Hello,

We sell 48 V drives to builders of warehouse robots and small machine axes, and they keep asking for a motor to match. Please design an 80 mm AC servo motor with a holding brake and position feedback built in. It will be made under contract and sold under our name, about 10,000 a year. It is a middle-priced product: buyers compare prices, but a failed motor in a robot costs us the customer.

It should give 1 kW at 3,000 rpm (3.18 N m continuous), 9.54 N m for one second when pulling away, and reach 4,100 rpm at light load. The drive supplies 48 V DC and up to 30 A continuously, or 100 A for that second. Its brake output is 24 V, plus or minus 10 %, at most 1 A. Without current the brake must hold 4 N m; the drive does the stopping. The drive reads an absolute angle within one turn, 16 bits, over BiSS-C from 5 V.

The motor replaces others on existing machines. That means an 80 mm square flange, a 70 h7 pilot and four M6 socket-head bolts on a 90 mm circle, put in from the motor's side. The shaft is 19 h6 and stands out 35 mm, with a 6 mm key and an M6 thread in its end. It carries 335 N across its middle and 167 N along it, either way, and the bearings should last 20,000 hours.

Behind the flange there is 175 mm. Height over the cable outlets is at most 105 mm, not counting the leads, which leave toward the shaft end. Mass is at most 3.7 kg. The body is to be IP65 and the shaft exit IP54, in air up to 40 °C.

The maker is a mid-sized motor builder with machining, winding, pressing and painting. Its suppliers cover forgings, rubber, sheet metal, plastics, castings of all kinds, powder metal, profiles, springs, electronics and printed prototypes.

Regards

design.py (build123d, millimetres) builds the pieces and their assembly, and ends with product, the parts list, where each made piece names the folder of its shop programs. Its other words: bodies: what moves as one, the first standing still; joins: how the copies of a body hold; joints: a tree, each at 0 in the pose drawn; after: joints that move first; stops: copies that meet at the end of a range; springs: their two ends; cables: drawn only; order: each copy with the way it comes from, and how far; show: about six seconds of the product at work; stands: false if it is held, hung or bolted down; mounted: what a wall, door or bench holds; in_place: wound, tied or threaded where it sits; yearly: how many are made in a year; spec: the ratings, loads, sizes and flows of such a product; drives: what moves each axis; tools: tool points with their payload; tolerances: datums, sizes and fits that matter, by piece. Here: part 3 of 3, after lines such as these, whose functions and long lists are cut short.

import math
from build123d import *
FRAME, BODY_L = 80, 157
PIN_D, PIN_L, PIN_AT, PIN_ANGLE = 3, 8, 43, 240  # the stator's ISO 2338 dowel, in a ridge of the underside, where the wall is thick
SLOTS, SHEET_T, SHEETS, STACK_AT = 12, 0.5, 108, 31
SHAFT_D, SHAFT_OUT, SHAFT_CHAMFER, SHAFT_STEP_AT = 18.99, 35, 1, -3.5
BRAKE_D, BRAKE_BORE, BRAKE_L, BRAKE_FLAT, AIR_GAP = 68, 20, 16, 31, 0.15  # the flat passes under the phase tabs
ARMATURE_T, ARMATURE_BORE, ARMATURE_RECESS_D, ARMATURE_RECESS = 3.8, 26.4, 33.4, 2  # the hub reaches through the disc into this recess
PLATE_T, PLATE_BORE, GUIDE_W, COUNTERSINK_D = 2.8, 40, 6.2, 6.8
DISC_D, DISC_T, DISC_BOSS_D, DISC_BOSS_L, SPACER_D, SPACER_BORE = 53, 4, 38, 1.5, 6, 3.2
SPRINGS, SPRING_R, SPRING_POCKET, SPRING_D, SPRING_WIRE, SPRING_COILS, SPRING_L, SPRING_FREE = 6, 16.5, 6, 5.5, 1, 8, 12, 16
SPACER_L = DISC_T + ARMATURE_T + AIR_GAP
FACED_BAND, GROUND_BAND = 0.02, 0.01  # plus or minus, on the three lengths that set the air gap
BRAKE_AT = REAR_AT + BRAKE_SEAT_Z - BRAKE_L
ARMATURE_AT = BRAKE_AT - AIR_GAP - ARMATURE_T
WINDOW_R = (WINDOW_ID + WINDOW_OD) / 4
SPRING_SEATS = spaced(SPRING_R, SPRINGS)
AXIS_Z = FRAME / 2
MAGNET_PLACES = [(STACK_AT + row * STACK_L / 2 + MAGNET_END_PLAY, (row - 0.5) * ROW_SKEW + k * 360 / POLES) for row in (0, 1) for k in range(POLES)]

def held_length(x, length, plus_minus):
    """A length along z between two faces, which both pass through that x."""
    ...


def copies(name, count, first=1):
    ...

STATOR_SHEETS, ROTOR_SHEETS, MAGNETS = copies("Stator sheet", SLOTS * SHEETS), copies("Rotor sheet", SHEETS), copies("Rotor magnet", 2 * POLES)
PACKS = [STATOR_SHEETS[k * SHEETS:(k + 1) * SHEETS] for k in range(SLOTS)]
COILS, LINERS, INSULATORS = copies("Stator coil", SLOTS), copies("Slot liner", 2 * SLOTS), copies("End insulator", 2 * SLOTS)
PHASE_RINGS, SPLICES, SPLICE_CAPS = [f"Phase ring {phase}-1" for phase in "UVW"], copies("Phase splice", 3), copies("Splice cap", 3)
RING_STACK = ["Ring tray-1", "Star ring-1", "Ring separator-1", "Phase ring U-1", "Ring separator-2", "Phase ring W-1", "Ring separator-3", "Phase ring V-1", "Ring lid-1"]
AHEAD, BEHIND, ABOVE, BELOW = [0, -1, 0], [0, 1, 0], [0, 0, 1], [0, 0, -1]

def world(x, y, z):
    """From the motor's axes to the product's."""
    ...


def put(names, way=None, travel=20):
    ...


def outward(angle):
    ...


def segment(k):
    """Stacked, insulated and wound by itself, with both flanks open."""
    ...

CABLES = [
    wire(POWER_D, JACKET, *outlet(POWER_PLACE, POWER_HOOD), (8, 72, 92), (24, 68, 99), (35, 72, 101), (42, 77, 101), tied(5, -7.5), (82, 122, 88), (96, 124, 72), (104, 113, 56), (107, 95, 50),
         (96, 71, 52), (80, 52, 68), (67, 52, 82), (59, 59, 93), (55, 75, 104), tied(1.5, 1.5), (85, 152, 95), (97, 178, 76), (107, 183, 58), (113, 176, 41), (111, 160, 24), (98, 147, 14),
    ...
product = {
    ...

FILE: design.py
    "joins": [
        *[[a, b, "weld"] for pack in PACKS for a, b in zip(pack, pack[1:])],  # a laser seam along each segment's back
        *[[a[k], b[k], "weld"] for a, b in zip(PACKS, PACKS[1:] + PACKS[:1]) for k in (0, -1)],  # and one down each joint, from end to end
        *[[pack[SHEETS // 2], "Housing-1", "glue"] for pack in PACKS],  # the housing is shrunk on over retaining compound, which covers each segment's whole back
        ["Stator pin-1", "Housing-1", "press"],  # tight all round, and sealed by retaining compound
        *[[cap, pack[end], "glue"] for end, caps in ((0, INSULATORS[:SLOTS]), (-1, INSULATORS[SLOTS:])) for cap, pack in zip(caps, PACKS)],  # the winding's varnish
        *[[piece, coil, "glue"] for piece, coil in (*zip(INSULATORS, 2 * COILS), *zip(LINERS, 2 * COILS))],
        *[[cap, "Ring tray-1", "glue"] for cap in INSULATORS[SLOTS + 3::4]],  # at its three keys
        *[[a, b, "glue"] for a, b in zip(RING_STACK, RING_STACK[1:])], ["Ring lid-1", "Ring tray-1", "glue"],
        *[[splice, ring, "crimp"] for splice, ring in zip(SPLICES, PHASE_RINGS)],
        *[[cap, splice, "glue"] for cap, splice in zip(SPLICE_CAPS, SPLICES)],
        # the rotor's sheets go on a knurl, as two packs and not one by one
        *[[piece, "Shaft-1", "press"] for piece in (*ROTOR_SHEETS, *copies("Balance ring", 2), "Front bearing inner-1", "Rear bearing inner-1", "Output key-1", "Hub key-1")],
        *[[magnet, "Magnet band-1", "glue"] for magnet in MAGNETS],  # each is also bonded to the sheets under it, which takes its torque
        ["Bore circlip-1", "Front shield-1", "snap"], ["Bearing circlip-1", "Shaft-1", "snap"], ["Hub circlip-1", "Shaft-1", "snap"],
        ["Shaft seal-1", "Front shield-1", "press"], ["Front bearing outer-1", "Front shield-1", "press"],
        ["Brake coil-1", "Brake body-1", "glue"], ["Brake socket-1", "Rear shield-1", "glue"],
        ["Encoder magnet-1", "Magnet carrier-1", "glue"],
        ["Magnet carrier-1", "Shaft-1", "glue"], ["Carrier screw-1", "Shaft-1", "glue"],  # retaining compound, since the shaft reverses
        # the other screws have thread locker too, which is not listed
        ["Magnetic shield-1", "Rear cover-1", "glue"],
        ["Warning label-1", "Housing-1", "glue"], ["Nameplate-1", "Housing-1", "glue"],
    ],
    "joints": [
        {"name": "shaft", "type": "hinge", "on": "frame", "moves": "rotor", "at": [0, 0, AXIS_Z], "axis": AHEAD, "after": {"brake": AIR_GAP}},
        # the springs close the brake and its coil pulls it open; the coil is not listed as a drive
        {"name": "brake", "type": "slide", "on": "frame", "moves": "armature", "at": [0, ARMATURE_AT, AXIS_Z], "axis": BEHIND, "range": [0, AIR_GAP]},
    ],
    "stops": [{"joint": "brake", "at": 0, "between": ["Armature-1", "Friction disc-1"]}, {"joint": "brake", "at": AIR_GAP, "between": ["Armature-1", "Brake body-1"]}],
    "springs": [{"copy": f"Brake spring-{k}", "from": ["armature", world(*p, BRAKE_AT - AIR_GAP)], "to": ["frame", world(*p, BRAKE_AT - AIR_GAP + SPRING_L)]} for k, p in enumerate(SPRING_SEATS, 1)],
    "drives": [{"joint": "shaft", "by": ["Stator coil-1", "Rotor magnet-1"], "rated": 3.18, "peak": 9.54, "speed": 24600, "brake": True}],  # 4,100 rpm at most, rated torque up to 3,000
    "tools": [{"on": "Shaft-1", "at": [0, -SHAFT_OUT / 2, AXIS_Z], "payload_kg": 34}],  # 335 N across the shaft end
    "cables": CABLES,

    "order": [
        put("Shaft-1"), *[put(piece, BEHIND, 115) for piece in ("Balance ring-1", *ROTOR_SHEETS, "Balance ring-2")],
        *[put(magnet, outward(angle), 10) for magnet, (_, angle) in zip(MAGNETS, MAGNET_PLACES)],  # once the core is pressed home
        {"put": ["Magnet band-1"], "in_place": "wound"},
        put("Hub key-1", BELOW), put("Brake hub-1", BEHIND, 55), put("Hub circlip-1", BEHIND, 40),
        {"group": "brake", "steps": [  # built round an arbor that centres the disc
            put("Brake body-1"), put("Brake coil-1", AHEAD), put(copies("Brake spring", SPRINGS), AHEAD), put("Armature-1", AHEAD), put(copies("Brake spacer", 3), AHEAD),
            put("Friction disc-1", AHEAD), put("Fixed plate-1", AHEAD), put(copies("Plate screw", 3), AHEAD)]},
        put("@brake", BEHIND, 45),  # in the open and with no press: it is turned until the pointed teeth slide in
        put(["Rear bearing outer-1", "Rear bearing inner-1"], BEHIND),
        {"group": "rear", "steps": [put("Rear shield-1"), put("Wave washer-1", AHEAD), put("Bearing O-ring-1", AHEAD), put("Rear O-ring-1", AHEAD)]},
        put("@rear", BEHIND, 25), put(copies("Brake screw", 3), AHEAD, 35), put("Brake socket-1", BEHIND),
        {"group": "housing", "steps": [
            put("Housing-1"), put("Stator pin-1", outward(PIN_ANGLE)),  # pressed in until it meets a gauge plug in the bore
            {"group": "stator", "steps": [
                segment(0), put("@segment 1"), *[step for k in range(1, SLOTS) for step in (segment(k), put(f"@segment {k + 1}", BEHIND, 75))],
                *[put(piece, BEHIND, 30) for piece in RING_STACK]]},
            put("@stator", AHEAD, 120),  # the pin leads it before the tabs reach their channel
            # the power lead is spliced on while the bore is empty, so that the crimper's jaws reach in through port and bore
            put("Power seal-1", ABOVE), put("Power ferrule-1", ABOVE), put(SPLICES, BEHIND, 25), put(SPLICE_CAPS, BEHIND, 25),
            put("Earth lug-1", ABOVE), put("Earth screw-1", ABOVE), put("Power hood-1", ABOVE), put(copies("Hood screw", 4), ABOVE)]},
        # From here to the last bearing the shaft stands upright on the press's anvil, a 20 mm post that reaches its rear end through the rear shield's hole.
        put("@housing", AHEAD, 175), put(copies("Rear screw", 4), BEHIND, 35),  # lowered on guides, against the magnets' pull
        {"group": "front", "steps": [
            put("Front shield-1"), put(["Front bearing outer-1", "Front bearing inner-1"], BEHIND, 25), put("Bore circlip-1", BEHIND), put("Front O-ring-1", BEHIND)]},
        put("@front", AHEAD, 65),  # pressed on by the inner ring; the force goes down the shaft into the anvil, past brake and rear bearing
        put(copies("Front screw", 4), AHEAD), put("Bearing circlip-1", AHEAD, 45),
        put("Magnet carrier-1", BEHIND), put("Carrier screw-1", BEHIND, 25), put("Encoder magnet-1", BEHIND),
        put("Signal seal-1", ABOVE), put(["Encoder ferrule-1", "Brake ferrule-1"], ABOVE), put("Brake plug-1", outward(180), 5),
        put("Encoder board-1", BEHIND), put(copies("Board screw", 3), BEHIND), put("Encoder plug-1", ABOVE, 5),
        put("Signal hood-1", ABOVE), put(copies("Hood screw", 4, 5), ABOVE),
        # With the brake released, the shaft is turned steadily and the sensor calibrates itself. Then direct current from U to V and W
        # draws the rotor to its electrical zero, and the board stores that angle, so that every motor runs on every drive.
        put("Cover gasket-1", BEHIND),
        {"group": "cover", "steps": [put("Rear cover-1"), put("Magnetic shield-1", AHEAD)]},
        put("@cover", BEHIND), put(copies("Cover screw", 4), BEHIND),
        put("Shaft seal-1", AHEAD, 45), put("Output key-1", BELOW),
        put("Warning label-1", ABOVE), put("Nameplate-1", [-1, 0, 0]),
        {"put": ["Cable tie-1", "Cable tag-1"], "in_place": "tied"},  # the tag is wrapped round and stuck to itself
    ],
    "show": [
        {"move": {"brake": AIR_GAP}, "seconds": 0.4},
        {"move": {"shaft": 180}, "seconds": 1},
        {"move": {"shaft": 90}, "seconds": 0.8},
        {"move": {"shaft": 1440}, "seconds": 3.4},
        {"move": {"brake": 0}, "seconds": 0.4},
    ],
    "spec": {
        "grams": 3300, "size": [None, BODY_L + SHAFT_OUT, None], "volts": 48, "watts": 1000, "ip": 54,  # at the shaft; the body is IP65
        "mates": [["Front shield-1", "PCD 90"], ["Shaft-1", "M6"]],
        "loads": [{"on": "Shaft-1", "newtons": 335, "way": BELOW, "at": [0, -SHAFT_OUT / 2, AXIS_Z]}, {"on": "Shaft-1", "newtons": 167, "way": BEHIND, "at": [0, -SHAFT_OUT, AXIS_Z]},
                  {"joint": "shaft", "newton_metres": 9.54}],
    },
    "tolerances": {
        "Brake spacer": held_length((SPACER_D + SPACER_BORE) / 4, SPACER_L, FACED_BAND),
        "Friction disc": held_length((DISC_D + PLATE_BORE) / 4, DISC_T, FACED_BAND),
        "Armature": held_length(WINDOW_R, ARMATURE_T, GROUND_BAND),
    },
    "stands": False,
    "mounted": ["Front shield-1"],
}
